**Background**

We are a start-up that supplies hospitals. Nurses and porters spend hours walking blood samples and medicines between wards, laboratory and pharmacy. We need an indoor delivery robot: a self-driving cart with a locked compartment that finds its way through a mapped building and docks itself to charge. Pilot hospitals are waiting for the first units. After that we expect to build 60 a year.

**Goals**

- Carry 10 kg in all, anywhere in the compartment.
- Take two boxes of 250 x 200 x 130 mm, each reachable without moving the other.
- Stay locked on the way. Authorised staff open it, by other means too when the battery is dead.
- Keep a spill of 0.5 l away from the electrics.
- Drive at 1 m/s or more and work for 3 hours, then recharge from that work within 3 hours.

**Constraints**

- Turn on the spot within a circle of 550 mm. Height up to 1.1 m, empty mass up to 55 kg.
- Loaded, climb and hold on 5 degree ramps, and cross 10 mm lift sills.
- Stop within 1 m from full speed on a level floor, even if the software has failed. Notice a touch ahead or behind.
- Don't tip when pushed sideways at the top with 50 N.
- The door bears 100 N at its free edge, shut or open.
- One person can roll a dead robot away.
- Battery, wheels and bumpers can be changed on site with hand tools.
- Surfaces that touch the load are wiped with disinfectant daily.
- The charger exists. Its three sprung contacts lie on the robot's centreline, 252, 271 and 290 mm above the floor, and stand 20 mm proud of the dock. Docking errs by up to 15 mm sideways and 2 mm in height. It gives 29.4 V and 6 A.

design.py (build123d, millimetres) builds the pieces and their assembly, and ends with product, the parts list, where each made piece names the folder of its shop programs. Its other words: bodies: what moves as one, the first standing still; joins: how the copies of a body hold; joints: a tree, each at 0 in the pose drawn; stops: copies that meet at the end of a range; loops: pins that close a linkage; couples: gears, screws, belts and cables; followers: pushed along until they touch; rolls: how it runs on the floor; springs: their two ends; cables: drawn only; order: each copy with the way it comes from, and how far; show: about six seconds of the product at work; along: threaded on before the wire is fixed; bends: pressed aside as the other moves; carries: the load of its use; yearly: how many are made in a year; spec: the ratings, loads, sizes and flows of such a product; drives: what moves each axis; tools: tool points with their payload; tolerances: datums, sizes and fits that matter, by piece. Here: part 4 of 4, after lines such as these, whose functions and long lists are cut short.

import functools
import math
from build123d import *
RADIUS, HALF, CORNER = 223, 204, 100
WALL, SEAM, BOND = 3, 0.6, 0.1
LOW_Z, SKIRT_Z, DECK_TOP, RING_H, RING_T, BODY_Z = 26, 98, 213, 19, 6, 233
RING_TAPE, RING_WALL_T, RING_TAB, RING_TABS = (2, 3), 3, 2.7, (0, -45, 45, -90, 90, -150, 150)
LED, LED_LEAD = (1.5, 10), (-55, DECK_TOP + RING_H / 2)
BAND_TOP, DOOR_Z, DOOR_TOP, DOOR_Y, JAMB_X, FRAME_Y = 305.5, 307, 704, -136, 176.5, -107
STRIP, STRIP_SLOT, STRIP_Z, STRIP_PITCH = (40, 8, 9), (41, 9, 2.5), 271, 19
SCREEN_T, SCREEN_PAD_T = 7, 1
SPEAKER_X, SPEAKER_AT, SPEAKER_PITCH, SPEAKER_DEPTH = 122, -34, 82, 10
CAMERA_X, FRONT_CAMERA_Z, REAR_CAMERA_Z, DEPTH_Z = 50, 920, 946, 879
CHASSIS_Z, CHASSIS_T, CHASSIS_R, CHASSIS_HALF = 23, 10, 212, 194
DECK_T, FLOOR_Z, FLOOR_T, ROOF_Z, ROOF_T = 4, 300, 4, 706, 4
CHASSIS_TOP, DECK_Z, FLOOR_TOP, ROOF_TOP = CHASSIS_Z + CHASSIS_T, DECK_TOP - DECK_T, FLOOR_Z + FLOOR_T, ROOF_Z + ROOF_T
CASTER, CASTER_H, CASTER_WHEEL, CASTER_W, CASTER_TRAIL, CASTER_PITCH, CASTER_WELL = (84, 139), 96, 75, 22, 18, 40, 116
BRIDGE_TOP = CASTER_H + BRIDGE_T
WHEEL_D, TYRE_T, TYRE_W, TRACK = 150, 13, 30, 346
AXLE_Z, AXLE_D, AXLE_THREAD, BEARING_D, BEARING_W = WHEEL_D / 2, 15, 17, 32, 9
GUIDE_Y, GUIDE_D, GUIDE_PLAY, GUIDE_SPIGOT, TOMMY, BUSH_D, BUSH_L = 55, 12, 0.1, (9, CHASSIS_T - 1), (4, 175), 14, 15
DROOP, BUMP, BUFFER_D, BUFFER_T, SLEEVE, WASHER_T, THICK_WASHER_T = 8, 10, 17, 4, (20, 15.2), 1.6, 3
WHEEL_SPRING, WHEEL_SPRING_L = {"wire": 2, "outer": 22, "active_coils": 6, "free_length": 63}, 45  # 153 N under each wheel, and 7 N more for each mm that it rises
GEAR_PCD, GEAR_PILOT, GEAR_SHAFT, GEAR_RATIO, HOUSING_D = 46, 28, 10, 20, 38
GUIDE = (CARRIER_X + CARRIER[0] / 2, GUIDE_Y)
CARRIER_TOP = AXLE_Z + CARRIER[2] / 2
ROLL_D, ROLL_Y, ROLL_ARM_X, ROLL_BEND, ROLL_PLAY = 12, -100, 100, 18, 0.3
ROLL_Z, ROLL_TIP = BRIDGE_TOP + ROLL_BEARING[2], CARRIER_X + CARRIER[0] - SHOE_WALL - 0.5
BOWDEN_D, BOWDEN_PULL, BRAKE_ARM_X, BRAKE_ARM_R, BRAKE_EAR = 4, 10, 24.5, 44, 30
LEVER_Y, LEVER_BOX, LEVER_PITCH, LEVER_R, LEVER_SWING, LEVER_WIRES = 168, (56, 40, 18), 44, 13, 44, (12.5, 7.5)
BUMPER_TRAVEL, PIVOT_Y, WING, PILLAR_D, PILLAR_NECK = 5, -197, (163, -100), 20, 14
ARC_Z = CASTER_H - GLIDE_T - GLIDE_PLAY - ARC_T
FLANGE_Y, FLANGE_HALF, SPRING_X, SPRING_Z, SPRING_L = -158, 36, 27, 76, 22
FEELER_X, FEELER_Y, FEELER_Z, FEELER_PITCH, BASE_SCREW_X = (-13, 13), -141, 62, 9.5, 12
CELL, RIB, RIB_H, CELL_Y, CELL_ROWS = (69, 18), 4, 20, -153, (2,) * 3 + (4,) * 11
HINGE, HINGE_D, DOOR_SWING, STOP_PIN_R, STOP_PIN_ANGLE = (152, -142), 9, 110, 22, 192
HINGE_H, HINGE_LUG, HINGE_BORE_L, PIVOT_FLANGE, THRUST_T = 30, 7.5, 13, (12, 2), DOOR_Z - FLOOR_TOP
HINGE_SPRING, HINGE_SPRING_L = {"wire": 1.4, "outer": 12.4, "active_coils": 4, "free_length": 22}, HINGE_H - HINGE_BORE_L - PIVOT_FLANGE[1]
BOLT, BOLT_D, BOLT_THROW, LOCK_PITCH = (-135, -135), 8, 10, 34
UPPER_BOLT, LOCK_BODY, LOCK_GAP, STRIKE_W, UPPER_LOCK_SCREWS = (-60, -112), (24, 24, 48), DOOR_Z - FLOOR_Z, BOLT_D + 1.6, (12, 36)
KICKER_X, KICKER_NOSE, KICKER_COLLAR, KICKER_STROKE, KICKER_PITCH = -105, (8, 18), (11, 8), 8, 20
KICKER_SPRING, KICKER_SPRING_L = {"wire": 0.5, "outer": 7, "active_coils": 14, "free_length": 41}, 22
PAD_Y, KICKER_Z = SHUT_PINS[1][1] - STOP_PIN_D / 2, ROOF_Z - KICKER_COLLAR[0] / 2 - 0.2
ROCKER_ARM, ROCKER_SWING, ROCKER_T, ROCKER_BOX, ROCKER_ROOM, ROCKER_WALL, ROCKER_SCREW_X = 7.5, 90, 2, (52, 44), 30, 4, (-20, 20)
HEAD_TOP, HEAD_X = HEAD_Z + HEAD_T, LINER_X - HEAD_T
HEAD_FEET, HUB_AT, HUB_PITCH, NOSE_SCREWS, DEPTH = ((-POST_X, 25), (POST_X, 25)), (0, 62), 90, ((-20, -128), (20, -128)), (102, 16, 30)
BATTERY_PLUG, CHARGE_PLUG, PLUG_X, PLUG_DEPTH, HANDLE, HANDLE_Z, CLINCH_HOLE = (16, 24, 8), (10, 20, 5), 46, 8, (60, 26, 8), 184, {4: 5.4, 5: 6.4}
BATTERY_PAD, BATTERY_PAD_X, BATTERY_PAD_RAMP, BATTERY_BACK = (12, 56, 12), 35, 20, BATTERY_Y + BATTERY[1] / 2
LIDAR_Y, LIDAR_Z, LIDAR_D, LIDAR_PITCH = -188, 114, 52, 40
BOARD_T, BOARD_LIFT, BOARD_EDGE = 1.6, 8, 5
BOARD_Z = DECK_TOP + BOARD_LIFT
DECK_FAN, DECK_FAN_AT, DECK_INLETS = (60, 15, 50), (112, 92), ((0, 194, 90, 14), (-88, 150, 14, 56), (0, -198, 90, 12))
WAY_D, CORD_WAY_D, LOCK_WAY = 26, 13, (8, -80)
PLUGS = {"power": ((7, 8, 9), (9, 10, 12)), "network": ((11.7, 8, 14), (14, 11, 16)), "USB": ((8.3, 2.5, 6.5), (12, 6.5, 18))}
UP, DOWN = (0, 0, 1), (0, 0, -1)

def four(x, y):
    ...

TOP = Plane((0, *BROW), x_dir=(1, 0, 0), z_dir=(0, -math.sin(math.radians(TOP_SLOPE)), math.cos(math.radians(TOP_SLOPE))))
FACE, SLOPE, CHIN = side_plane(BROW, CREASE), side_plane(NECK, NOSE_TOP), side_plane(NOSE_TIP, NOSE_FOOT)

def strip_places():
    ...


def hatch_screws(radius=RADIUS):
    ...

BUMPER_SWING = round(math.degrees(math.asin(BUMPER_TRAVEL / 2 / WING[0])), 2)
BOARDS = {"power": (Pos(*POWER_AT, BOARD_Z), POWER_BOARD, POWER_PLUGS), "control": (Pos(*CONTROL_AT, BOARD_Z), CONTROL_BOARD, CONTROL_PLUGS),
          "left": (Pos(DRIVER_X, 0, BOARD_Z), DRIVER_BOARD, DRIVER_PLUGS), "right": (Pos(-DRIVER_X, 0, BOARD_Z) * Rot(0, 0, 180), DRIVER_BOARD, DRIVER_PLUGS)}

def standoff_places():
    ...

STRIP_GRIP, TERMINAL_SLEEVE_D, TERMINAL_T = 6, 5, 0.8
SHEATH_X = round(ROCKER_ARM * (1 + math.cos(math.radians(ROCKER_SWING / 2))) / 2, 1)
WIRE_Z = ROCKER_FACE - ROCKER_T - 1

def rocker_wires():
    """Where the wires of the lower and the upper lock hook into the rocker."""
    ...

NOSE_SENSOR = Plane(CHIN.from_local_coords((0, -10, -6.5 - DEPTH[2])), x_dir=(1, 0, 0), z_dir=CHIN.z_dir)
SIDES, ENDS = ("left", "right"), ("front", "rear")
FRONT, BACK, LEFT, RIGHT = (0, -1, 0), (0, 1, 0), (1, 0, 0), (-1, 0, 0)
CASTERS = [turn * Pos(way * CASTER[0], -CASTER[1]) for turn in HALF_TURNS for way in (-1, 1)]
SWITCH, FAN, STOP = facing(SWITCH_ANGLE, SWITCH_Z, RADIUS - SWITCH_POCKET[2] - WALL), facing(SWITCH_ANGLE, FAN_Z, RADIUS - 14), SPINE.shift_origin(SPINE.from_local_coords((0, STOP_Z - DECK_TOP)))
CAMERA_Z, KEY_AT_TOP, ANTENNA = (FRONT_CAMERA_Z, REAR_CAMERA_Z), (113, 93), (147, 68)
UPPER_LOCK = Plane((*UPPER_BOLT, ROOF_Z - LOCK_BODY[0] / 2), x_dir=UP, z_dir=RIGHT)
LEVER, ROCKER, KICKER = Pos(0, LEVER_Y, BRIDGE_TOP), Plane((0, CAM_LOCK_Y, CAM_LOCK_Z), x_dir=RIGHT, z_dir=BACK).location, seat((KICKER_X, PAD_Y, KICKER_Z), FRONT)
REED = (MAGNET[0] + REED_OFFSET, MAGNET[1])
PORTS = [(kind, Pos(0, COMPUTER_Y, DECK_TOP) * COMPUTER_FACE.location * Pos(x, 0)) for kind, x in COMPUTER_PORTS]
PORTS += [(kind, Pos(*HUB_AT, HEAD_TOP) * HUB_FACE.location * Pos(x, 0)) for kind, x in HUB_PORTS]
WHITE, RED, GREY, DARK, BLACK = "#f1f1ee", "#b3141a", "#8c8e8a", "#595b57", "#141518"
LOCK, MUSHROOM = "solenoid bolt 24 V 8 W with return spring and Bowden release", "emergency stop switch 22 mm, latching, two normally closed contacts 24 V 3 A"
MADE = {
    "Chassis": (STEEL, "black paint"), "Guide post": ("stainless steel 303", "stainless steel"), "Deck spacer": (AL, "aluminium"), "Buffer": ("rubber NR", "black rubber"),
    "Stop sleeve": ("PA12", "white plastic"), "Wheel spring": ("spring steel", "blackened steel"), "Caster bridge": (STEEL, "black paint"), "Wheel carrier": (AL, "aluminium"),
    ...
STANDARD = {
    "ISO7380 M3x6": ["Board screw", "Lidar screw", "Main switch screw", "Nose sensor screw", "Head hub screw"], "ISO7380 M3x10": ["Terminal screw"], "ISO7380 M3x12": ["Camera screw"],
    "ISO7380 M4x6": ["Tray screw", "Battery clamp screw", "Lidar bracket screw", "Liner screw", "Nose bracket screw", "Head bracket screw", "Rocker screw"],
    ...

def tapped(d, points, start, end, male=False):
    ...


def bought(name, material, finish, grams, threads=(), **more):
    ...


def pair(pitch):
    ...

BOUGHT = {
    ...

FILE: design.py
    "Head hub": bought("USB-C hub with display output, Wi-Fi and audio amplifier, 24 V 25 W", "aluminium", "black paint", 180, tapped(3, pair(HUB_PITCH), 0, 8)),
    "Touch key": bought("capacitive touch key, USB 5 V, self-adhesive", "ABS", "blue plastic", 8), "Card reader": bought("NFC card reader, USB 5 V, self-adhesive", "ABS", "blue plastic", 10),
    "Touchscreen": bought("7 inch touchscreen display 5 V 4 W", "glass", "#5d5860 plastic", 230), "Speaker": bought("speaker 4 ohm 3 W", "ABS", "black plastic", 25),
    "Antenna": bought("Wi-Fi patch antenna, self-adhesive", "PET", "black plastic", 1),
    "Emergency stop switch": bought(MUSHROOM, "PA6-GF30", "black plastic", 25, tapped(22, [(0, 0)], 0, -14, male=True)), "Emergency stop button": bought(MUSHROOM, "PA6-GF30", f"{RED} plastic", 10),
    "Emergency stop nut": bought("ring nut M22 x 1.5", "PA6-GF30", "black plastic", 2, tapped(22, [(0, 0)], 0, 5)),
}


def copies(name, *numbers):
    return [f"{name}-{n}" for group in numbers for n in (group if isinstance(group, range) else [group])]


def nth(name, k, each=1):
    """The k-th set of so many copies."""
    return copies(name, range(k * each + 1, (k + 1) * each + 1))


def one(name, k):
    return f"{name}-{k + 1}"


def put(what, way=None, travel=40, **more):
    return {"put": [what] if isinstance(what, str) else what, **({"from": list(way), "travel": travel} if way else {}), **more}


def group(name, *steps):
    return {"group": name, "steps": list(steps)}


def back(way):
    return [-v for v in way]


def joint(name, kind, on, moves, at, axis, **more):
    return {"name": name, "type": kind, "on": on, "moves": moves, "at": list(at), "axis": list(axis), **more}


def bearings(k, ring_name):
    return copies(f"Bearing {ring_name} ring", k + 1, k + 3)


def drive_module(k):
    out, side = (LEFT, RIGHT)[k], SIDES[k]
    return [
        group(f"{side} gearmotor", put([one(f"Gearbox {part}", k) for part in ("housing", "input", "output")]),
              put([one(f"Motor {part}", k) for part in ("stator", "rotor", "brake", "encoder")] + [one("Brake release arm", k)], back(out)), put(nth("Motor screw", k, 4), back(out), 80)),
        group(f"{side} spindle", put(one("Axle", k)), put([bearings(k, "inner")[0], bearings(k, "outer")[0]], out, 60), put(one("Bearing spacer", k), out, 50),
              put([bearings(k, "inner")[1], bearings(k, "outer")[1]], out), put(one("Bearing housing", k), out, 60)),
        group(f"{side} drive", put(one("Wheel carrier", k)), put(nth("Guide bush", k, 2), DOWN), put(nth("Guide bush", k + 2, 2), UP), put(f"@{side} gearmotor", back(out)),
              put(f"@{side} spindle", out), put(nth("Gearbox screw", k, 4), out, 50), put(one("Hub collar", k), out), put(one("Hub key", k), UP)),
        put(f"@{side} drive", UP, 200)]


def wheel_steps(k):
    out, side = (LEFT, RIGHT)[k], SIDES[k]
    return [group(f"{side} wheel", put(one("Wheel hub", k)), put(one("Tyre", k), back(out))),
            put(f"@{side} wheel", out, 60), put(one("Hub washer", k), out), put(one("Hub screw with thread lock", k), out)]


def outer_steps(k):
    """A skirt, then the bumper under it."""
    out, end = (FRONT, BACK)[k], ENDS[k]
    inside = put(nth("Hatch bracket", 0, 2), FRONT, 240) if k else put("Lidar pocket-1", BACK, 240)
    return [group(f"{end} skirt", put(f"{end.title()} skirt-1"), inside, put(nth("Cover block", k, 4) + nth("Skirt fork", k, 2), back(out), 240)),
            put(f"@{end} skirt", out, 250), put(nth("Skirt screw", k, 4), DOWN, 100),
            group(f"{end} bumper", put(one("Bumper", k)), put(nth("Bumper block", k, 4), back(out), 200), put(one("Bumper pad", k), out, 200)),
            put(f"@{end} bumper", out, 200), put(nth("Bumper screw", k, 4), DOWN, 80)]


def bumper_steps(k):
    out, end, glides = (FRONT, BACK)[k], ENDS[k], nth("Bumper glide", k, 5)
    casters = [put([one(f"Caster {part}", c) for part in ("plate", "fork", "wheel")], DOWN, 60) for c in (2 * k, 2 * k + 1)]
    lever = [put(["Brake lever housing-1", "Brake lever-1"], UP), put(nth("Brake lever screw", 0, 2), DOWN)] * k
    return [
        put([*glides[:2], one("Slider", k)], UP), put(one("Bumper carrier", k), UP, 200), put(glides[2:], UP),
        group(f"{end} casters", put(one("Caster bridge", k)), *casters, put(nth("Caster screw", k, 8), DOWN, 100),
              put(nth("Deck spacer", k, 2), UP), put(nth("Bridge screw", k + 3, 2), DOWN), *lever),
        put(f"@{end} casters", UP, path=[[0, 0, 1], [0, -35, 0], [0, 0, 220]] if k else [[0, 0, 220]]), put(nth("Bridge screw", k, 3), UP),
        group(f"{end} bumper base", put(one("Bumper base", k)), *[put([one("Bumper switch", n), one("Switch lever", n)], DOWN) for n in (2 * k, 2 * k + 1)],
              put(nth("Bumper switch screw", k, 4), DOWN), put(nth("Bumper spring", k, 2), out)),
        put(f"@{end} bumper base", back(out), path=[[-110 * v for v in out], [0, 0, 150]]), put(nth("Bumper base screw", k, 2), UP)]


def panel_steps(k):
    out, side = (LEFT, RIGHT)[k], SIDES[k].title()
    return [group(f"{side} side", put(f"{side} side panel-1"), put(f"{side} edge trim-1", (-out[0], 0, 0.5), 200)), put(f"@{side} side", out, 200)]


def into_hinge(name, way):
    return put(name, way, path=[[45 * v for v in way], [0, 18, 0], [100, 0, 0]])


BACK_BOSSES, CORNER_BOSSES = ["Lower back boss-1", "Upper back boss-1"], nth("Lower corner boss", 0, 2) + nth("Upper corner boss", 0, 2)
OUT_OF_SWITCH, OFF_TOP, OFF_FACE = tuple(SWITCH.z_dir), tuple(TOP.z_dir), tuple(FACE.z_dir)
COMPUTER_PLUGS, HUB_PLUGS = ["USB plug-1", "Power plug-1", *nth("Network plug", 0, 2)], ["Power plug-2", *copies("USB plug", 2, 3)]
# The frame is the jig of the covers: their blocks and bosses are screwed to it first, and each cover is bonded to them on shims that set its seams.
# From then on a cover comes off with its blocks, by their screws. Skirts and bumpers are bonded to theirs beforehand, on a spare base.
ORDER = [
    put("Chassis-1"), put(nth("Pillar", 0, 6), UP), put(nth("Chassis screw", 0, 6), DOWN), *bumper_steps(0), *bumper_steps(1),
    put(nth("Guide post", 0, 4), UP), put(nth("Guide post washer", 0, 4), DOWN), put(nth("Guide post screw", 0, 4), DOWN), put(nth("Buffer", 0, 4), UP, 200), *drive_module(0), *drive_module(1),
    put(nth("Buffer", 1, 4), UP, 110), put(nth("Wheel spring", 0, 4), UP, 120), put(nth("Stop sleeve", 0, 4), UP, 110), put(nth("Spring clip", 0, 4), RIGHT, 30),
    group("anti-roll bar", put("Anti-roll bar-1"), put("Roll shoe-1", LEFT), put("Roll shoe-2", RIGHT)),
    put(nth("Roll bearing", 0, 2), UP), put("@anti-roll bar", UP, 120), put(nth("Roll bearing", 1, 2), UP), put(nth("Roll bearing screw", 0, 4) + nth("Roll shoe screw", 0, 4), UP),
    group("lidar", put("Lidar bracket-1"), put("Lidar-1", FRONT, 70), put(nth("Lidar screw", 0, 2), DOWN)),
    group("main switch", put("Switch housing-1"), put(["Main switch-1", "Main switch knob-1"], back(OUT_OF_SWITCH)), put(nth("Main switch screw", 0, 2), OUT_OF_SWITCH),
          put("Fan-1", back(OUT_OF_SWITCH), 50), put("Fan guard-1", back(OUT_OF_SWITCH), 50), put(nth("Fan screw", 0, 4), back(OUT_OF_SWITCH), 50)),
    group("battery tray", put("Battery tray-1"), put(nth("Tray nut", 0, 4), DOWN), put("Battery clamp-1", UP, 80), put(nth("Battery clamp screw", 0, 2), UP)),
    group("light ring", put("LED wall-1"), put("LED strip-1", UP), put("Ring tape-1", DOWN), put("Ring tape-2", UP), put("Light ring-1", UP)),
    group("deck", put("Deck-1"), put(nth("Standoff", 0, len(standoff_places())), DOWN), put(nth("Skirt pin", 0, 4) + nth("Grommet", 0, 4), UP), put("Computer-1", UP), put(nth("Computer screw", 0, 4), DOWN),
          put(nth("Frame post", 0, 4) + nth("Floor spacer", 0, 4), UP), put(nth("Post screw", 0, 4) + nth("Floor screw", 0, 4), DOWN), put(nth("Battery pad", 0, 2), DOWN),
          put("@lidar", DOWN), put(nth("Lidar bracket screw", 0, 2), DOWN, 110), put("@battery tray", DOWN, 110), put(nth("Tray screw", 0, 4), DOWN, 90),
          put("@main switch", DOWN), put(nth("Switch housing screw", 0, 2), UP)),

    # The deck's screws go into the guide posts last, and loosely until both drives fall freely on them.
    put("@deck", UP, 220), put(nth("Deck screw", 0, 8), UP),
    put("@light ring", UP, 520), put(["Power board-1", "Control board-1", *nth("Motor driver board", 0, 2), "Deck fan-1"], UP),
    put(nth("Board screw", 0, len(standoff_places())) + nth("Deck fan screw", 0, 4), UP), put(COMPUTER_PLUGS, FRONT, path=[[0, -20, 0], [0, 0, 60]]),
    group("floor", put("Compartment floor-1"), put("Pivot nut-1", DOWN), put(copies("Grommet", 5, 6), UP), put(["Door lock-1", "Lock bolt-1"], DOWN), put(nth("Lock screw", 0, 2), UP),
          put("Door switch-1", DOWN), put(nth("Door stop pin", 0, 2), UP), put(nth("Door stop screw", 0, 2), DOWN)),
    put("@floor", UP, 480), put(nth("Floor screw", 1, 4), UP), *[put(nth("Slot nut", row, 4), UP, 400) for row in range(3)],
    *[put(copies("Slot nut", 13 + row, 16 + row), UP, 400) for row in range(3)],
    group("rocker", put("Rocker housing-1"), put(["Cam lock-1", "Cam lock core-1"], BACK), *[put(name, FRONT, 60) for name in ("Cam lock nut-1", "Lock rocker-1", "Rocker screw-1")]),
    group("liner", put("Liner-1"), put([*BACK_BOSSES, *CORNER_BOSSES], BACK), put("@rocker", BACK),
          put(nth("Back cover screw", 0, 2) + nth("Rocker housing screw", 0, 2) + copies("Panel screw", range(11, 15)), FRONT, 300),
          *[step for k, out in enumerate((LEFT, RIGHT)) for step in (put(nth("Panel boss", k, 4), out), put(nth("Panel screw", k, 4), back(out), path=[[-40 * out[0], 0, 0], [0, -300, 0]]))]),
    put("@liner", UP, 420), group("spill tray", put("Spill tray-1"), put("Tray seal-1", UP), put("Tray gasket-1", DOWN)), put("@spill tray", UP, path=[[0, 0, 14], [0, -340, 0]]),
    put(nth("Spill tray screw", 0, 4), UP), put("Shelf-1", FRONT, 260),
    *[put(nth("Liner screw", k, 2) + nth("Liner screw", k + 2, 2) + nth("Shelf screw", k, 2), way, path=[[120 * way[0], 0, 0], [0, -400, 0]]) for k, way in enumerate((RIGHT, LEFT))],
    group("nose sensor", put("Nose sensor bracket-1"), put("Depth sensor-2", tuple(CHIN.z_dir)), put(nth("Nose sensor screw", 0, 2), back(CHIN.z_dir))),
    group("kicker", put("Kicker housing-1"), put("Door kicker-1", UP), put("Kicker spring-1", UP)),
    group("roof", put("Roof-1"), put("Pivot nut-2", UP), put([*copies("Grommet", 7, 8), "Cord grommet-1"], UP), put("@nose sensor", UP), put(nth("Nose bracket screw", 0, 2), UP),
          put(["Upper door lock-1", "Upper lock bolt-1"], DOWN), put("@kicker", DOWN), put(nth("Door stop pin", 1, 2) + nth("Jamb block", 0, 2), DOWN),
          put(nth("Lock screw", 1, 2) + nth("Kicker screw", 0, 2) + nth("Door stop screw", 1, 2) + nth("Front frame screw", 1, 2), UP)),
    put("@roof", UP), put(copies("Post screw", 5, 6), UP),
    group("front cameras", put("Front camera bar-1"), put([*nth("Camera", 0, 2), "Depth sensor-1"], FRONT), put(nth("Camera screw", 0, 6), BACK)),
    group("rear cameras", put("Rear camera bar-1"), put(nth("Camera", 1, 2), BACK), put(copies("Camera screw", range(7, 11)), FRONT)),
    group("head cover", put("Head cover-1"), put("Front window-1", (0, -1, 1)), put(nth("Key pad", 0, 2), OFF_TOP), put(["Touchscreen-1", "Touch key-1", "Card reader-1", *nth("Antenna", 0, 2)], back(OFF_TOP), 15),
          put(nth("Screen pad", 0, 2), back(OFF_TOP), 15), put(nth("Screen clamp", 0, 2), back(OFF_TOP), 15), put(nth("Screen screw", 0, 4), back(OFF_TOP), 15),
          put(nth("Speaker", 0, 2), back(OFF_FACE), 10), put(nth("Speaker screw", 0, 4), back(OFF_FACE), 15)),
    group("head back", put("Head back cover-1"), put("Rear window-1", BACK)),
    group("head", put("Head bracket-1"), put("Head hub-1", UP), put(nth("Head hub screw", 0, 2), DOWN), put("@front cameras", UP), put("@rear cameras", UP),
          put(nth("Camera bar screw", 0, 4), DOWN), put("@head cover", FRONT, 250), put("@head back", BACK, 100), put(nth("Head cover screw", 0, 6), DOWN),
          *[step for k, out in enumerate((LEFT, RIGHT)) for step in (put(one("Panel boss", k + 8), out), put(one("Panel screw", k + 8), back(out)))]),
    put("@head", UP), put(copies("Post screw", 7, 8) + nth("Head bracket screw", 0, 2), UP, 25), put(HUB_PLUGS, DOWN, path=[[0, 0, -20], [0, -300, 0]]),
    group("back", put("Back cover-1"), put(["Emergency stop switch-1", "Emergency stop button-1"], tuple(STOP.z_dir), 60), put("Emergency stop nut-1", back(STOP.z_dir))), put("@back", BACK, 70),
    group("contacts", put("Contact block-1"), put(nth("Charging strip", 0, 3), FRONT), *[put(nth(name, 0, 3), BACK) for name in ("Terminal sleeve", "Ring terminal", "Terminal screw")]),
    put("@contacts", FRONT), put(nth("Front frame screw", 0, 2), UP, 20),
    group("fascia", put("Fascia-1"), put("Recess collar-1", DOWN, 140), put("Recess tray-1", DOWN, 120)),
    put("@fascia", FRONT, path=[[0, -4, 0], [0, 0, 6], [0, -200, 0]]), put(nth("Fascia screw", 0, 4), DOWN, path=[[0, 0, -50], [0, -230, 0]]),
    # The door is bonded on the bench, where its rails can be clamped, with a bar through both hinge blocks. Later it comes off by its two pivot screws, from inside the compartment.
    group("door", put("Door-1"), put(["Lower hinge block-1", "Upper hinge block-1"], BACK, 100), put("Strike block-1", BACK, 100), put("Door magnet-1", DOWN)),
    put("Thrust washer-1", UP), put("Thrust washer-2", DOWN), put("@door", FRONT, path=[[0.7, -7, 0], [0, -120, 0]], aside={"Lock bolt-1": [0, 0, -BOLT_THROW], "Upper lock bolt-1": [BOLT_THROW, 0, 0]}),
    into_hinge("Hinge spring-1", UP), *[into_hinge(one(name, k), way) for k, way in enumerate((UP, DOWN)) for name in ("Door pivot", "Pivot screw")],
    *[put(nth(name, k, 3), out) for k, out in enumerate((LEFT, RIGHT)) for name in ("Jamb tie", "Jamb tie screw")],
    put("Front frame-1", FRONT, 140), *panel_steps(0), *panel_steps(1),
    # What wears or is hit goes on last, with the base on a stand, and comes off first.
    *wheel_steps(0), *wheel_steps(1), *outer_steps(0), *outer_steps(1),
    put("Battery-1", BACK, 350), put("Battery clamp-2", BACK, 160), put(nth("Battery thumb screw", 0, 2), UP, path=[[0, 0, 10], [0, 160, 0]]), put(["Battery plug-1", "Charging plug-1"], BACK, 170),
    put("Battery hatch-1", BACK), *[put(one("Hatch screw", n), tuple(plane.z_dir)) for n, plane in enumerate(hatch_screws())],
]

BODIES = {"frame": ["Chassis-1"], "door": ["Door-1", "Lower hinge block-1", "Upper hinge block-1", "Strike block-1", "Door magnet-1"], "bolt": ["Lock bolt-1"],
          "upper bolt": ["Upper lock bolt-1"], "stop button": ["Emergency stop button-1"], "switch knob": ["Main switch knob-1"],
          "kicker": ["Door kicker-1"], "lock rocker": ["Lock rocker-1", "Cam lock core-1", "Rocker screw-1"], "brake lever": ["Brake lever-1"], "anti-roll bar": ["Anti-roll bar-1"]}
DRAWN, THROWN = ({"bolt": at, "upper bolt": at} for at in (BOLT_THROW, 0))
JOINTS = [
    joint("bolt", "slide", "frame", "bolt", (*BOLT, FLOOR_Z), DOWN, range=[0, BOLT_THROW], holds_by=["Lock bolt-1", "Door lock-1"]),  # no brake: the lock's spring keeps it thrown
    joint("upper bolt", "slide", "frame", "upper bolt", UPPER_LOCK.origin, LEFT, range=[0, BOLT_THROW], holds_by=["Upper lock bolt-1", "Upper door lock-1"]),  # likewise
    joint("door", "hinge", "frame", "door", (*HINGE, DOOR_Z), UP, range=[0, DOOR_SWING], after=DRAWN, holds_by=["Lower hinge block-1", "Thrust washer-1"]),
    joint("kicker", "slide", "frame", "kicker", KICKER.position, FRONT, range=[-1, KICKER_STROKE]),
    joint("lock release", "hinge", "frame", "lock rocker", ROCKER.position, FRONT, range=[0, ROCKER_SWING], holds_by=["Cam lock core-1", "Cam lock-1"]),
    joint("anti-roll bar", "hinge", "frame", "anti-roll bar", (0, ROLL_Y, ROLL_Z), LEFT),
    joint("brake release", "hinge", "frame", "brake lever", LEVER.position, UP, range=[0, LEVER_SWING], holds_by=["Brake lever-1", "Brake lever housing-1"]),
    joint("stop button", "slide", "frame", "stop button", STOP.origin, back(STOP.z_dir), range=[0, 4], holds_by=["Emergency stop button-1", "Emergency stop switch-1"]),
    joint("main switch", "hinge", "frame", "switch knob", SWITCH.origin, OUT_OF_SWITCH, range=[0, 90], holds_by=["Main switch knob-1", "Main switch-1"]),
]
STOPS = [{"joint": "door", "at": at, "between": [block, one("Door stop pin", k)]} for k, (at, block) in enumerate((
    (DOOR_SWING, "Lower hinge block-1"), (0, "Strike block-1"), (DOOR_SWING, "Upper hinge block-1"), (0, "Upper hinge block-1")))]
STOPS += [{"joint": "kicker", "at": at, "between": ["Door kicker-1", "Kicker housing-1"]} for at in (-1, KICKER_STROKE)]
GLUED = [("Front skirt-1", name) for name in ["Lidar pocket-1", *nth("Cover block", 0, 4), *nth("Skirt fork", 0, 2)]]
GLUED += [("Rear skirt-1", name) for name in [*nth("Hatch bracket", 0, 2), *nth("Cover block", 1, 4), *nth("Skirt fork", 1, 2)]]
GLUED += [("Head cover-1", name) for name in ["Front window-1", *nth("Key pad", 0, 2), "Touch key-1", "Card reader-1", *nth("Antenna", 0, 2)]]
GLUED += [("Door-1", name) for name in BODIES["door"][1:4]] + [("Front frame-1", name) for name in ["Contact block-1", *nth("Jamb block", 0, 2), *nth("Jamb tie", 0, 6)]]
GLUED += [("Back cover-1", name) for name in BACK_BOSSES] + [(one("Gearbox input", k), one("Motor rotor", k)) for k in range(2)]
GLUED += [("Deck-1", name) for name in ["LED wall-1", *nth("Battery pad", 0, 2)]] + [(name, tape) for name in ("LED wall-1", "Light ring-1") for tape in nth("Ring tape", 0, 2)]
GLUED += [("LED wall-1", "LED strip-1"), ("Compartment floor-1", "Door switch-1"), ("Spill tray-1", "Tray seal-1"), ("Spill tray-1", "Tray gasket-1")]
GLUED += [("Head back cover-1", "Rear window-1"), ("Strike block-1", "Door magnet-1"), ("Fascia-1", "Recess collar-1"), ("Recess collar-1", "Recess tray-1")]
GLUED += [(one("Screen clamp", k), one("Screen pad", k)) for k in range(2)]
PRESSED = [("Deck-1", name) for name in nth("Standoff", 0, len(standoff_places())) + nth("Skirt pin", 0, 4)] + [(one("Guide post", n % 4), one("Buffer", n)) for n in range(8)]
PRESSED += [("Battery tray-1", name) for name in nth("Tray nut", 0, 4)] + [("Compartment floor-1", "Pivot nut-1"), ("Roof-1", "Pivot nut-2"), ("Roof-1", "Cord grommet-1")]
PRESSED += [("Battery-1", name) for name in ("Battery plug-1", "Charging plug-1")] + [("Computer-1", name) for name in COMPUTER_PLUGS] + [("Head hub-1", name) for name in HUB_PLUGS]
KICKER_TAIL, HINGE_SEAT = PAD_Y + KICKER_NOSE[1] + KICKER_COLLAR[1], DOOR_Z + HINGE_BORE_L
SPRINGS = [{"copy": "Kicker spring-1", "from": ["kicker", [KICKER_X, KICKER_TAIL, KICKER_Z]], "to": ["frame", [KICKER_X, KICKER_TAIL + KICKER_SPRING_L, KICKER_Z]]},
           {"copy": "Hinge spring-1", "from": ["door", [*HINGE, HINGE_SEAT]], "to": ["frame", [*HINGE, HINGE_SEAT + HINGE_SPRING_L]]}]
COUPLES, DRIVES, BENDS, LOOPS = [], [], [], []

for k, side in enumerate(SIDES):
    way, carrier, wheel, rotor, arm = 1 - 2 * k, f"{side} carrier", f"{side} wheel", f"{side} rotor", f"{side} release arm"
    bushes = nth("Guide bush", k, 2) + nth("Guide bush", k + 2, 2)
    BODIES[carrier] = [*(one(name, k) for name in ("Wheel carrier", "Bearing housing", "Gearbox housing", "Motor stator", "Motor brake", "Motor encoder")), *bushes, *bearings(k, "outer"),
                       *nth("Gearbox screw", k, 4), *nth("Motor screw", k, 4), one("Roll shoe", k), *nth("Roll shoe screw", k, 2)]
    BODIES[wheel] = [*(one(name, k) for name in ("Axle", "Gearbox output", "Bearing spacer", "Hub collar", "Hub key", "Wheel hub", "Tyre", "Hub washer", "Hub screw with thread lock")), *bearings(k, "inner")]
    BODIES[rotor], BODIES[arm] = [one("Motor rotor", k), one("Gearbox input", k)], [one("Brake release arm", k)]
    # Below 0 the wheel follows a dip in the floor; the robot's weight and the two springs set where it stands.
    JOINTS += [joint(f"{side} suspension", "slide", "frame", carrier, (way * GUIDE[0], 0, AXLE_Z), UP, range=[-DROOP, BUMP], holds_by="load"),
               joint(wheel, "hinge", carrier, wheel, (way * TRACK / 2, 0, AXLE_Z), LEFT), joint(rotor, "hinge", carrier, rotor, (way * 53, 0, AXLE_Z), LEFT),
               joint(arm, "hinge", carrier, arm, (way * BRAKE_ARM_X, 0, AXLE_Z), RIGHT, range=[0, round(math.degrees(BOWDEN_PULL / BRAKE_ARM_R), 1)])]
    STOPS += [{"joint": f"{side} suspension", "at": at, "between": [one("Wheel carrier", k), one("Buffer", 2 * k + n)]} for at, n in ((-DROOP, 0), (BUMP, 4))]
    LOOPS += [{"type": "slot", "between": [carrier, "anti-roll bar"], "at": [way * GUIDE[0], 0, ROLL_Z], "axis": list(LEFT), "along": list(BACK)}]
    COUPLES += [{"follows": rotor, "drive": wheel, "ratio": GEAR_RATIO, "between": [one("Gearbox input", k), one("Gearbox output", k)], "unit": True},
                {"follows": arm, "drive": "brake release", "ratio": round(LEVER_R / BRAKE_ARM_R, 3), "cable": True}]
    DRIVES += [{"joint": wheel, "by": [one("Motor stator", k), one("Motor rotor", k)], "rated": 5.4, "peak": 10, "speed": 900, "brake": True}]
    SPRINGS += [{"copy": one("Wheel spring", 2 * k + n), "from": [carrier, [way * GUIDE[0], way * y, CARRIER_TOP]], "to": ["frame", [way * GUIDE[0], way * y, CARRIER_TOP + WHEEL_SPRING_L]]} for n, y in enumerate((-GUIDE_Y, GUIDE_Y))]
    PRESSED += [(one("Wheel carrier", k), name) for name in bushes] + [(one("Axle", k), name) for name in bearings(k, "inner")] + [(one("Wheel hub", k), one("Tyre", k))]
    GLUED += [(f"{side.title()} side panel-1", name) for name in [f"{side.title()} edge trim-1", *nth("Panel boss", k, 4), one("Panel boss", k + 8), *CORNER_BOSSES[k::2]]]

for k, end in enumerate(ENDS):
    way, slider, bumper = 1 - 2 * k, f"{end} slider", f"{end} bumper"
    BODIES[slider] = [one("Slider", k)]
    BODIES[bumper] = [one("Bumper carrier", k), one("Bumper", k), one("Bumper pad", k), *nth("Bumper block", k, 4), *nth("Bumper screw", k, 4)]
    # The wing pillars end both moves: the bumper can swivel only as far as it has slid, or has still to slide; the range is that of half way
    JOINTS += [joint(f"{bumper} swivel", "hinge", "frame", slider, (0, way * PIVOT_Y, ARC_Z), UP, range=[-BUMPER_SWING, BUMPER_SWING], after={f"{bumper} slide": BUMPER_TRAVEL / 2}),
               joint(f"{bumper} slide", "slide", slider, bumper, (0, way * PIVOT_Y, ARC_Z), (0, way, 0), range=[0, BUMPER_TRAVEL])]
    STOPS += [{"joint": f"{bumper} slide", "at": at, "between": [one("Bumper carrier", k), pillar]} for at in (0, BUMPER_TRAVEL) for pillar in nth("Pillar", k, 3)[1:]]
    SPRINGS += [{"copy": one("Bumper spring", 2 * k + n), "from": [bumper, [way * x, way * FLANGE_Y, SPRING_Z]], "to": ["frame", [way * x, way * (FLANGE_Y + SPRING_L), SPRING_Z]]} for n, x in enumerate((-SPRING_X, SPRING_X))]
    BENDS += [[lever, one("Bumper carrier", k)] for lever in nth("Switch lever", k, 2)]
    GLUED += [(one("Bumper", k), name) for name in [one("Bumper pad", k), *nth("Bumper block", k, 4)]]

for k, caster in enumerate(CASTERS):
    x, y, _ = caster.position
    BODIES[f"caster fork {k + 1}"], BODIES[f"caster wheel {k + 1}"] = [one("Caster fork", k)], [one("Caster wheel", k)]
    JOINTS += [joint(f"caster swivel {k + 1}", "hinge", "frame", f"caster fork {k + 1}", (x, y, CASTER_H - 7), UP),
               joint(f"caster roll {k + 1}", "hinge", f"caster fork {k + 1}", f"caster wheel {k + 1}", (x, y + CASTER_TRAIL, CASTER_WHEEL / 2), LEFT)]


def lead(d, colour, *corners, start=(), end="frame"):
    """A cable along straight runs, with bends of nearly four diameters' radius; start names the bodies of its first points."""
    path = [Vector(p) for p in corners]
    ways = [(b - a).normalized() for a, b in zip(path, path[1:])]
    points = [(path[0], ways[0])]
    for corner, before, after in zip(path[1:], ways, ways[1:]):
        reach = 3.7 * d * math.tan(math.radians(before.get_angle(after)) / 2)
        points += [(corner - before * reach, before), (corner + after * reach, after)]
    points += [(path[-1], ways[-1])]
    points = [p for p, q in zip(points, points[1:]) if (q[0] - p[0]).length > 0.5] + points[-1:]
    bodies = [*start, *["frame"] * (len(points) - len(start) - 1), end]
    return {"d": d, "finish": f"{colour} rubber", "through": [[body, [round(v, 1) for v in p], [round(v, 3) for v in way]] for body, (p, way) in zip(bodies, points)]}


def plug(board_name, name, z, pole=0):
    """A plug on a board, and the point over it at which its cable turns."""
    place, _, plugs = BOARDS[board_name]
    x, y, _ = (place * Pos(plugs[name][0] + pole, plugs[name][1])).position
    return [(x, y, BOARD_Z + BOARD_T + 7), (x, y, z)]


def link(d, colour, z, a, b):
    return lead(d, colour, *plug(*a, z), *plug(*b, z)[::-1])


def port(n, reach):
    """The back of a plug at the computer or under the head, and the point behind it at which its cable turns."""
    kind, place = PORTS[n]
    return [(place * Pos(0, 0, PLUGS[kind][1][2] + along)).position for along in (0, reach)]


def trunk(x, y, low, n):
    """Up behind the compartment, and forward to a plug under the head."""
    return [(x, y, low), (x, y, 755), *port(n, 45)[::-1]]


def from_pack(way, behind, x):
    """From the side of a plug behind the pack out of the pack's way."""
    return [(way * (PLUG_X + (CHARGE_PLUG, BATTERY_PLUG)[way < 0][0] / 2), BATTERY_BACK + behind, HANDLE_Z), (way * x, BATTERY_BACK + behind, HANDLE_Z)]


def from_upper_lock(across, side):
    """From the lock's tail up through the roof."""
    x, y, z = UPPER_LOCK.from_local_coords((-2, 0, -LOCK_BODY[2]))
    return [(x, y + across, z), (LOCK_WAY[0] + side, y + across, z), (LOCK_WAY[0] + side, LOCK_WAY[1], z), (LOCK_WAY[0] + side, LOCK_WAY[1], 724)]


def on_rocker(x, y):
    return (ROCKER * Pos(x, y, WIRE_Z)).position


def half_turned(way, *points):
    return [(way * x, way * y, z) for x, y, z in points]


HUB_TOP, FEELER_BACK, LEVER_FRONT, ARM_TOP = HEAD_TOP + 22, FEELER_Y + 3, LEVER_Y - LEVER_BOX[1] / 2, AXLE_Z + BRAKE_ARM_R
SHEATH_Y, LOCK_FOOT = ROCKER_BOX[1] / 2 - 4, FLOOR_Z - LOCK_BODY[2]
CABLES = [
    lead(4, "red", *from_pack(-1, 12, 80), SWITCH.from_local_coords((0, -7, -48)), SWITCH.from_local_coords((0, -7, -30))),
    lead(4, "red", SWITCH.from_local_coords((0, -14, -20)), SWITCH.from_local_coords((0, -35, -20)), (-143, 87, 150), (-143, 87, 275), *plug("power", "battery", 275, -2.5)[::-1]),
    lead(4, "black", *from_pack(-1, 5, 79), (-79, 2, HANDLE_Z), (-79, 2, 250), *plug("power", "battery", 250, 2.5)[::-1]),
    lead(4, "red", *from_pack(1, 6, 70), (70, 3, HANDLE_Z), (70, 3, 268), *plug("power", "pack", 268)[::-1]),
    lead(2.5, "black", FAN.from_local_coords((0, -20, -5)), FAN.from_local_coords((0, -32, -5)), (-136, 87, 109), (-136, 87, 253), *plug("power", "fan", 253)[::-1]),
    lead(2.5, "black", (100, DECK_FAN_AT[1] - DECK_FAN[0] / 2, 221), (100, 48, 221), (100, 48, 241), *plug("power", "deck fan", 241)[::-1]),
    link(5, "grey", 254, ("power", "control"), ("control", "power")),
    *[link(5, "red", 268, ("power", f"{side} drive"), (side, "supply")) for side in SIDES],
    *[link(4, "grey", 248, ("control", f"{side} drive"), (side, "link")) for side in SIDES],
    lead(4, "red", *plug("power", "computer", 262), (44, 10, 262), *port(2, 25)[::-1]), lead(4, "grey", *plug("control", "computer", 246), *port(1, 20)[::-1]),
    lead(3, "red", (-4, LIDAR_Y + 26, 129), (-4, -126, 129), (60, -130, 129), (101, -139, 165), (101, -139, 250), *plug("power", "lidar", 250)[::-1]),
    lead(5, "blue", (4, LIDAR_Y + 26, 129), (4, -140, 129), (109, -135, 129), (109, -135, 294), (92, 12, 294), *port(3, 22)[::-1]),
    lead(3, "grey", (19, FEELER_BACK, 65), (19, -110, 65), (45, -66, 65), (45, -66, 128), (84, -70, 128), (102, -130, 175), (102, -130, 276), *plug("control", "front bumper", 276)[::-1]),
    lead(3, "grey", (-19, -FEELER_BACK, 65), (-19, 110, 65), (-45, 66, 65), (-45, 66, 122), (-141, 79, 122), (-141, 79, 264), *plug("control", "rear bumper", 264)[::-1]),
    *[lead(2, "grey", *half_turned(way, (-8, FEELER_BACK, 65), (-8, -125, 65), (8, -125, 65), (8, FEELER_BACK, 65))) for way in (1, -1)],
    lead(3, "yellow", (22, LEVER_FRONT, 111), (22, 120, 111), (76, 60, 125), (76, 7, 170), (76, 7, 287), *plug("power", "release", 287)[::-1]),
    lead(3, "black", (BOLT[0] + 12, BOLT[1], 262), *plug("power", "lock", 262)[::-1]),
    lead(3, "black", *from_upper_lock(6, -2.4), (-41, 140, 724), (-41, 177, 724), (-41, 177, 292), *plug("power", "upper lock", 292)[::-1]),
    # Bowden cables of the two locks, each a sheath and the end of its wire; they carry no current
    lead(BOWDEN_D, "black", (*BOLT, LOCK_FOOT), (*BOLT, 230), (-104, -104, 230), (-108, -50, 294), (-80, 60, 294), (-25, 130, 282), (-34, 182, 282), (-34, 182, 440), on_rocker(-SHEATH_X, -50), on_rocker(-SHEATH_X, -SHEATH_Y)),
    lead(BOWDEN_D, "black", *from_upper_lock(-2, 2), (-35, 150, 724), (-35, 189, 724), (-35, 189, 660), on_rocker(SHEATH_X, 40), on_rocker(SHEATH_X, SHEATH_Y)),
    *[lead(1.5, "grey", on_rocker(way * SHEATH_X, way * SHEATH_Y), on_rocker(*hook), end="lock rocker") for way, hook in zip((-1, 1), rocker_wires())],
    lead(2.5, "grey", (REED[0] + 10, REED[1], FLOOR_Z - 3), (-50, REED[1], FLOOR_Z - 3), (-24, -100, 254), *plug("control", "door", 254)[::-1]),
    lead(3, "white", (HALF - RING_T - RING_TAPE[0], *LED_LEAD), (178, *LED_LEAD), (178, LED_LEAD[0], 259), *plug("control", "ring", 259)[::-1]),
    *[lead(3, colour, (10, y + STRIP[2] + STRIP_GRIP + TERMINAL_T, z), (10, -190, z), *plug("power", "charge", z, pole)[::-1]) for (_, y, z), colour, pole in zip(strip_places(), ("black", "yellow", "red"), (5, 0, -5))],
    lead(4.5, "yellow", *plug("power", "stop", 280), (45, 186, 280), (45, 186, 750), (30, 110, 785), STOP.from_local_coords((0, 0, -85)), STOP.from_local_coords((0, 0, -38))),
    lead(4, "red", *plug("power", "head", 283), *trunk(36, 181, 283, 5)),
    lead(5, "blue", *port(0, 24), (-45, 43, 284), (-54, 140, 273), *trunk(-45, 187, 273, 4)),
    lead(3.5, "blue", NOSE_SENSOR.from_local_coords((DEPTH[0] / 2, 0, 12)), NOSE_SENSOR.from_local_coords((75, 0, 12)), (75, -30, 724), *port(6, 45)[::-1]),
    lead(3.5, "blue", (DEPTH[0] / 2, 2, DEPTH_Z), (80, 2, DEPTH_Z), (80, 62, 865), (60, 62, 865)),
    lead(5, "black", TOP.from_local_coords((28, 100, -WALL - SCREEN_T)), TOP.from_local_coords((28, 100, -36)), (28, 62, 905), (28, 62, HUB_TOP)),
]
for k, (way, side) in enumerate(zip((1, -1), SIDES)):
    for d, colour, to, (x, y), bight, (u, v), over in ((5, "orange", (side, "motor"), (53, -28.5), -54, (82, 4), 258), (4, "grey", (side, "encoder"), (10, -20), -40, (70, -5), 262),
                                                       (3, "black", ("power", f"{side} brake"), (19, 25), 40, (74, 1), 241)):
        CABLES += [lead(d, colour, *half_turned(way, (x, y, AXLE_Z), (x, bight, AXLE_Z), (u, bight, 130), (u, v, 172), (u, v, over)), *plug(*to, over)[::-1], start=[f"{side} carrier"])]
    wire_z = BRIDGE_TOP + LEVER_WIRES[k]
    CABLES += [
        # the Bowden cable of the brake's hand release; it carries no current
        lead(BOWDEN_D, "black", (way * BRAKE_ARM_X, 5, ARM_TOP), (way * BRAKE_ARM_X, 44, ARM_TOP), (LEVER_R, 126, wire_z), (LEVER_R, LEVER_Y - 9.5, wire_z), start=[f"{side} release arm", f"{side} carrier"], end="brake lever"),
        lead(3.5, "blue", (way * 37, 8, FRONT_CAMERA_Z), (way * 12, 8, FRONT_CAMERA_Z), (way * 12, 55, FRONT_CAMERA_Z - 4), (way * 12, 55, HUB_TOP)),
        lead(3.5, "blue", (way * 37, 165, REAR_CAMERA_Z), (way * 12, 165, REAR_CAMERA_Z), (way * 12, 69, REAR_CAMERA_Z - 14), (way * 12, 69, HUB_TOP)),
        lead(2.5, "black", FACE.from_local_coords((way * 104, SPEAKER_AT, -SPEAKER_DEPTH - 8)), FACE.from_local_coords((way * 104, SPEAKER_AT, -50)), (way * 54, 55, 900), (way * 54, 55, HUB_TOP)),
        lead(2.5, "grey", TOP.from_local_coords((way * KEY_AT_TOP[0], KEY_AT_TOP[1], -8.5 + way / 2)), (way * KEY_AT_TOP[0], 92, 915), (way * 54, 69, 915), (way * 54, 69, HUB_TOP)),
        lead(2, "black", TOP.from_local_coords((way * ANTENNA[0], ANTENNA[1], -WALL - 1)), (way * ANTENNA[0], 66, 928), (way * 42, 62, 928), (way * 42, 62, HUB_TOP)),
    ]

product = {
    "name": "Mini indoor delivery robot",
    "yearly": 60,
    "pieces": {**{name: {"folder": name.lower().replace(" ", "_").replace("-", "_"), "material": material, "finish": finish} for name, (material, finish) in MADE.items()},
               **{name: {"bought": size} for size, names in STANDARD.items() for name in names}, **BOUGHT},
    "bodies": BODIES,
    "joins": [[a, b, "glue"] for a, b in GLUED] + [[a, b, "press"] for a, b in PRESSED],
    "joints": JOINTS,
    "stops": STOPS,
    "loops": LOOPS,
    "couples": COUPLES,
    "followers": [{"joint": "kicker", "between": ["Door kicker-1", "Upper hinge block-1"], "toward": 1}],
    "springs": SPRINGS,
    "bends": BENDS,

    # 48.3 kg, its centre 6 mm behind the axle and 258 mm up; the tyres carry 306 N, and the leading castors touch 121 mm from the axle.
    # The brakes give 64 N at the tyres, 75 N with the gearboxes' loss. That is 19.4 N m, against the 23 that hold the castors down going forward and the 17 in reverse, where a stop is too short to lift them by 1 mm;
    #   with 10 kg on the shelf 23 against 36 and 28. They hold the loaded robot on 5 degrees, which takes 50 N. Sideways the anti-roll bar holds 67 N m.
    # Loaded, a pair of castors needs 126 N at most at a 10 mm step, or 159 N with the load 100 mm further forward, and the tyres grip 184 N. Steps are crossed forwards only.
    # The controller ramps at 1 m/s2, or 0.5 up or down a slope, and keeps to 0.4 m/s down a slope. From 1.18 m/s the brakes stop the loaded robot in 0.76 m, with 0.1 s of delay; the lidar's protective field
    #   reaches 1.1 m then, and shrinks with the speed. Where only a bumper guards the way, in reverse and at the dock, the control board and the drivers each limit it to 0.06 m/s:
    #   with 30 ms of delay it stops in 3.5 mm, of the 4.2 mm that the carrier has left and the 2 mm of the pad.
    "drives": DRIVES + [{"joint": name, "by": parts, "rated": 8, "peak": 12, "speed": 100}
                        for name, parts in (("bolt", ["Door lock-1", "Lock bolt-1"]), ("upper bolt", ["Upper door lock-1", "Upper lock bolt-1"]))],
    "rolls": {"along": list(FRONT), "wheels": [[f"{side} wheel", one("Tyre", k)] for k, side in enumerate(SIDES)] + [[f"caster roll {k + 1}", one("Caster wheel", k)] for k in range(4)]},
    "tools": [{"on": "Spill tray-1", "at": [0, 0, FLOOR_TOP + RIB_H], "payload_kg": 10}],
    # The payload is 10 kg in all; the tray and the shelf can each take the whole of it
    "carries": [{"on": ["Spill tray-1"], "newtons": 100}, {"on": ["Shelf-1"], "newtons": 100}],
    # Battery, 21 to 29.4 V and 30 A: through the main switch to the power board.
    # Charge, 29.4 V and 6 A: from the strips through blocking diodes and a 10 A fuse to the pack's second socket, on the battery's side of the main switch.
    #   Switched off, the robot is dead on its dock and still charges; without the pack the dock feeds nothing.
    # Motor rail, battery voltage and 20 A: through a fuse and two 30 A relays in series to the two driver boards, 9 A each at most. The first relay charges
    #   their capacitors through 33 ohm before the second closes. The controller reads the voltage behind each, and doesn't start if one has stuck.
    #   Each driver makes its own 12 V and 5 V, feeds its motor (three phases), and reads its Hall sensors, encoder, rail voltage and current both ways.
    #   Braking current goes back to the battery through the closed relays. Nothing bridges them: when they are open, a chopper on each driver burns it from 31 V.
    # Stop circuit, 24 V, two channels. A: a contact of the stop button, the switch of the brake lever, a relay on one field output of the lidar, the first relay.
    #   B: the button's other contact, a relay on the other field output, both bumpers, the second relay and the precharge.
    #   The brakes take their plus from B and their minus through a transistor that A holds on, so either channel drops them without software.
    #   To back off, the controller may bridge one pressed bumper, for 2 s at most by an RC timer; it can't bridge the stop button.
    # Logic rail, battery voltage and 7.5 A, fused: the 9-36 V computer and two converters.
    # 24 V and 2.5 A, regulated: head hub (cameras, 3D sensors, screen, speakers, key, card reader, antennas), lidar, both fans, both locks, brakes and relay coils.
    # 5 V and 2 A: control board, door switch and light ring. A CAN bus joins the computer, the control board and the two driver boards.
    # On the power board each kind of lead has a plug of its own. JST XA, latching: brakes 2 poles, head 3, stop button 4. PH: fans 2, locks 3. XH: brake lever 2, lidar 4, control board 14.
    #   VH: computer 2, strips 3. XT30: sockets for the drivers, pins for the pack's charging lead. XT60: battery.
    "cables": CABLES,
    "order": ORDER,
    # Play of 0.1 in the bushes and 0.03 at the spigots takes what the chassis (0.1) and the carrier (0.02) stray in pitch
    "tolerances": {"Chassis": {"general": "ISO 2768-mK", "datums": [[0, 0, CHASSIS_T]], "features": [{"at": [x, y, CHASSIS_T / 2], "size": "H7", "position": 0.1} for x, y in four(*GUIDE)]}},
    "show": [{"light": True, "seconds": 0.3}, {"move": {"roll": 500}, "seconds": 2}, {"move": DRAWN, "seconds": 0.3}, {"move": {"door": 95}, "seconds": 1.2},
             {"move": {"door": 0}, "seconds": 1.2}, {"move": THROWN, "seconds": 0.3}, {"move": {"roll": 0}, "seconds": 1.5}],
    "spec": {"size": [420, 458, 990], "grams": 45000, "volts": 25.9, "watts": 110, "run_hours": 3, "loads": [{"joint": "door", "newtons": 100}]},
}
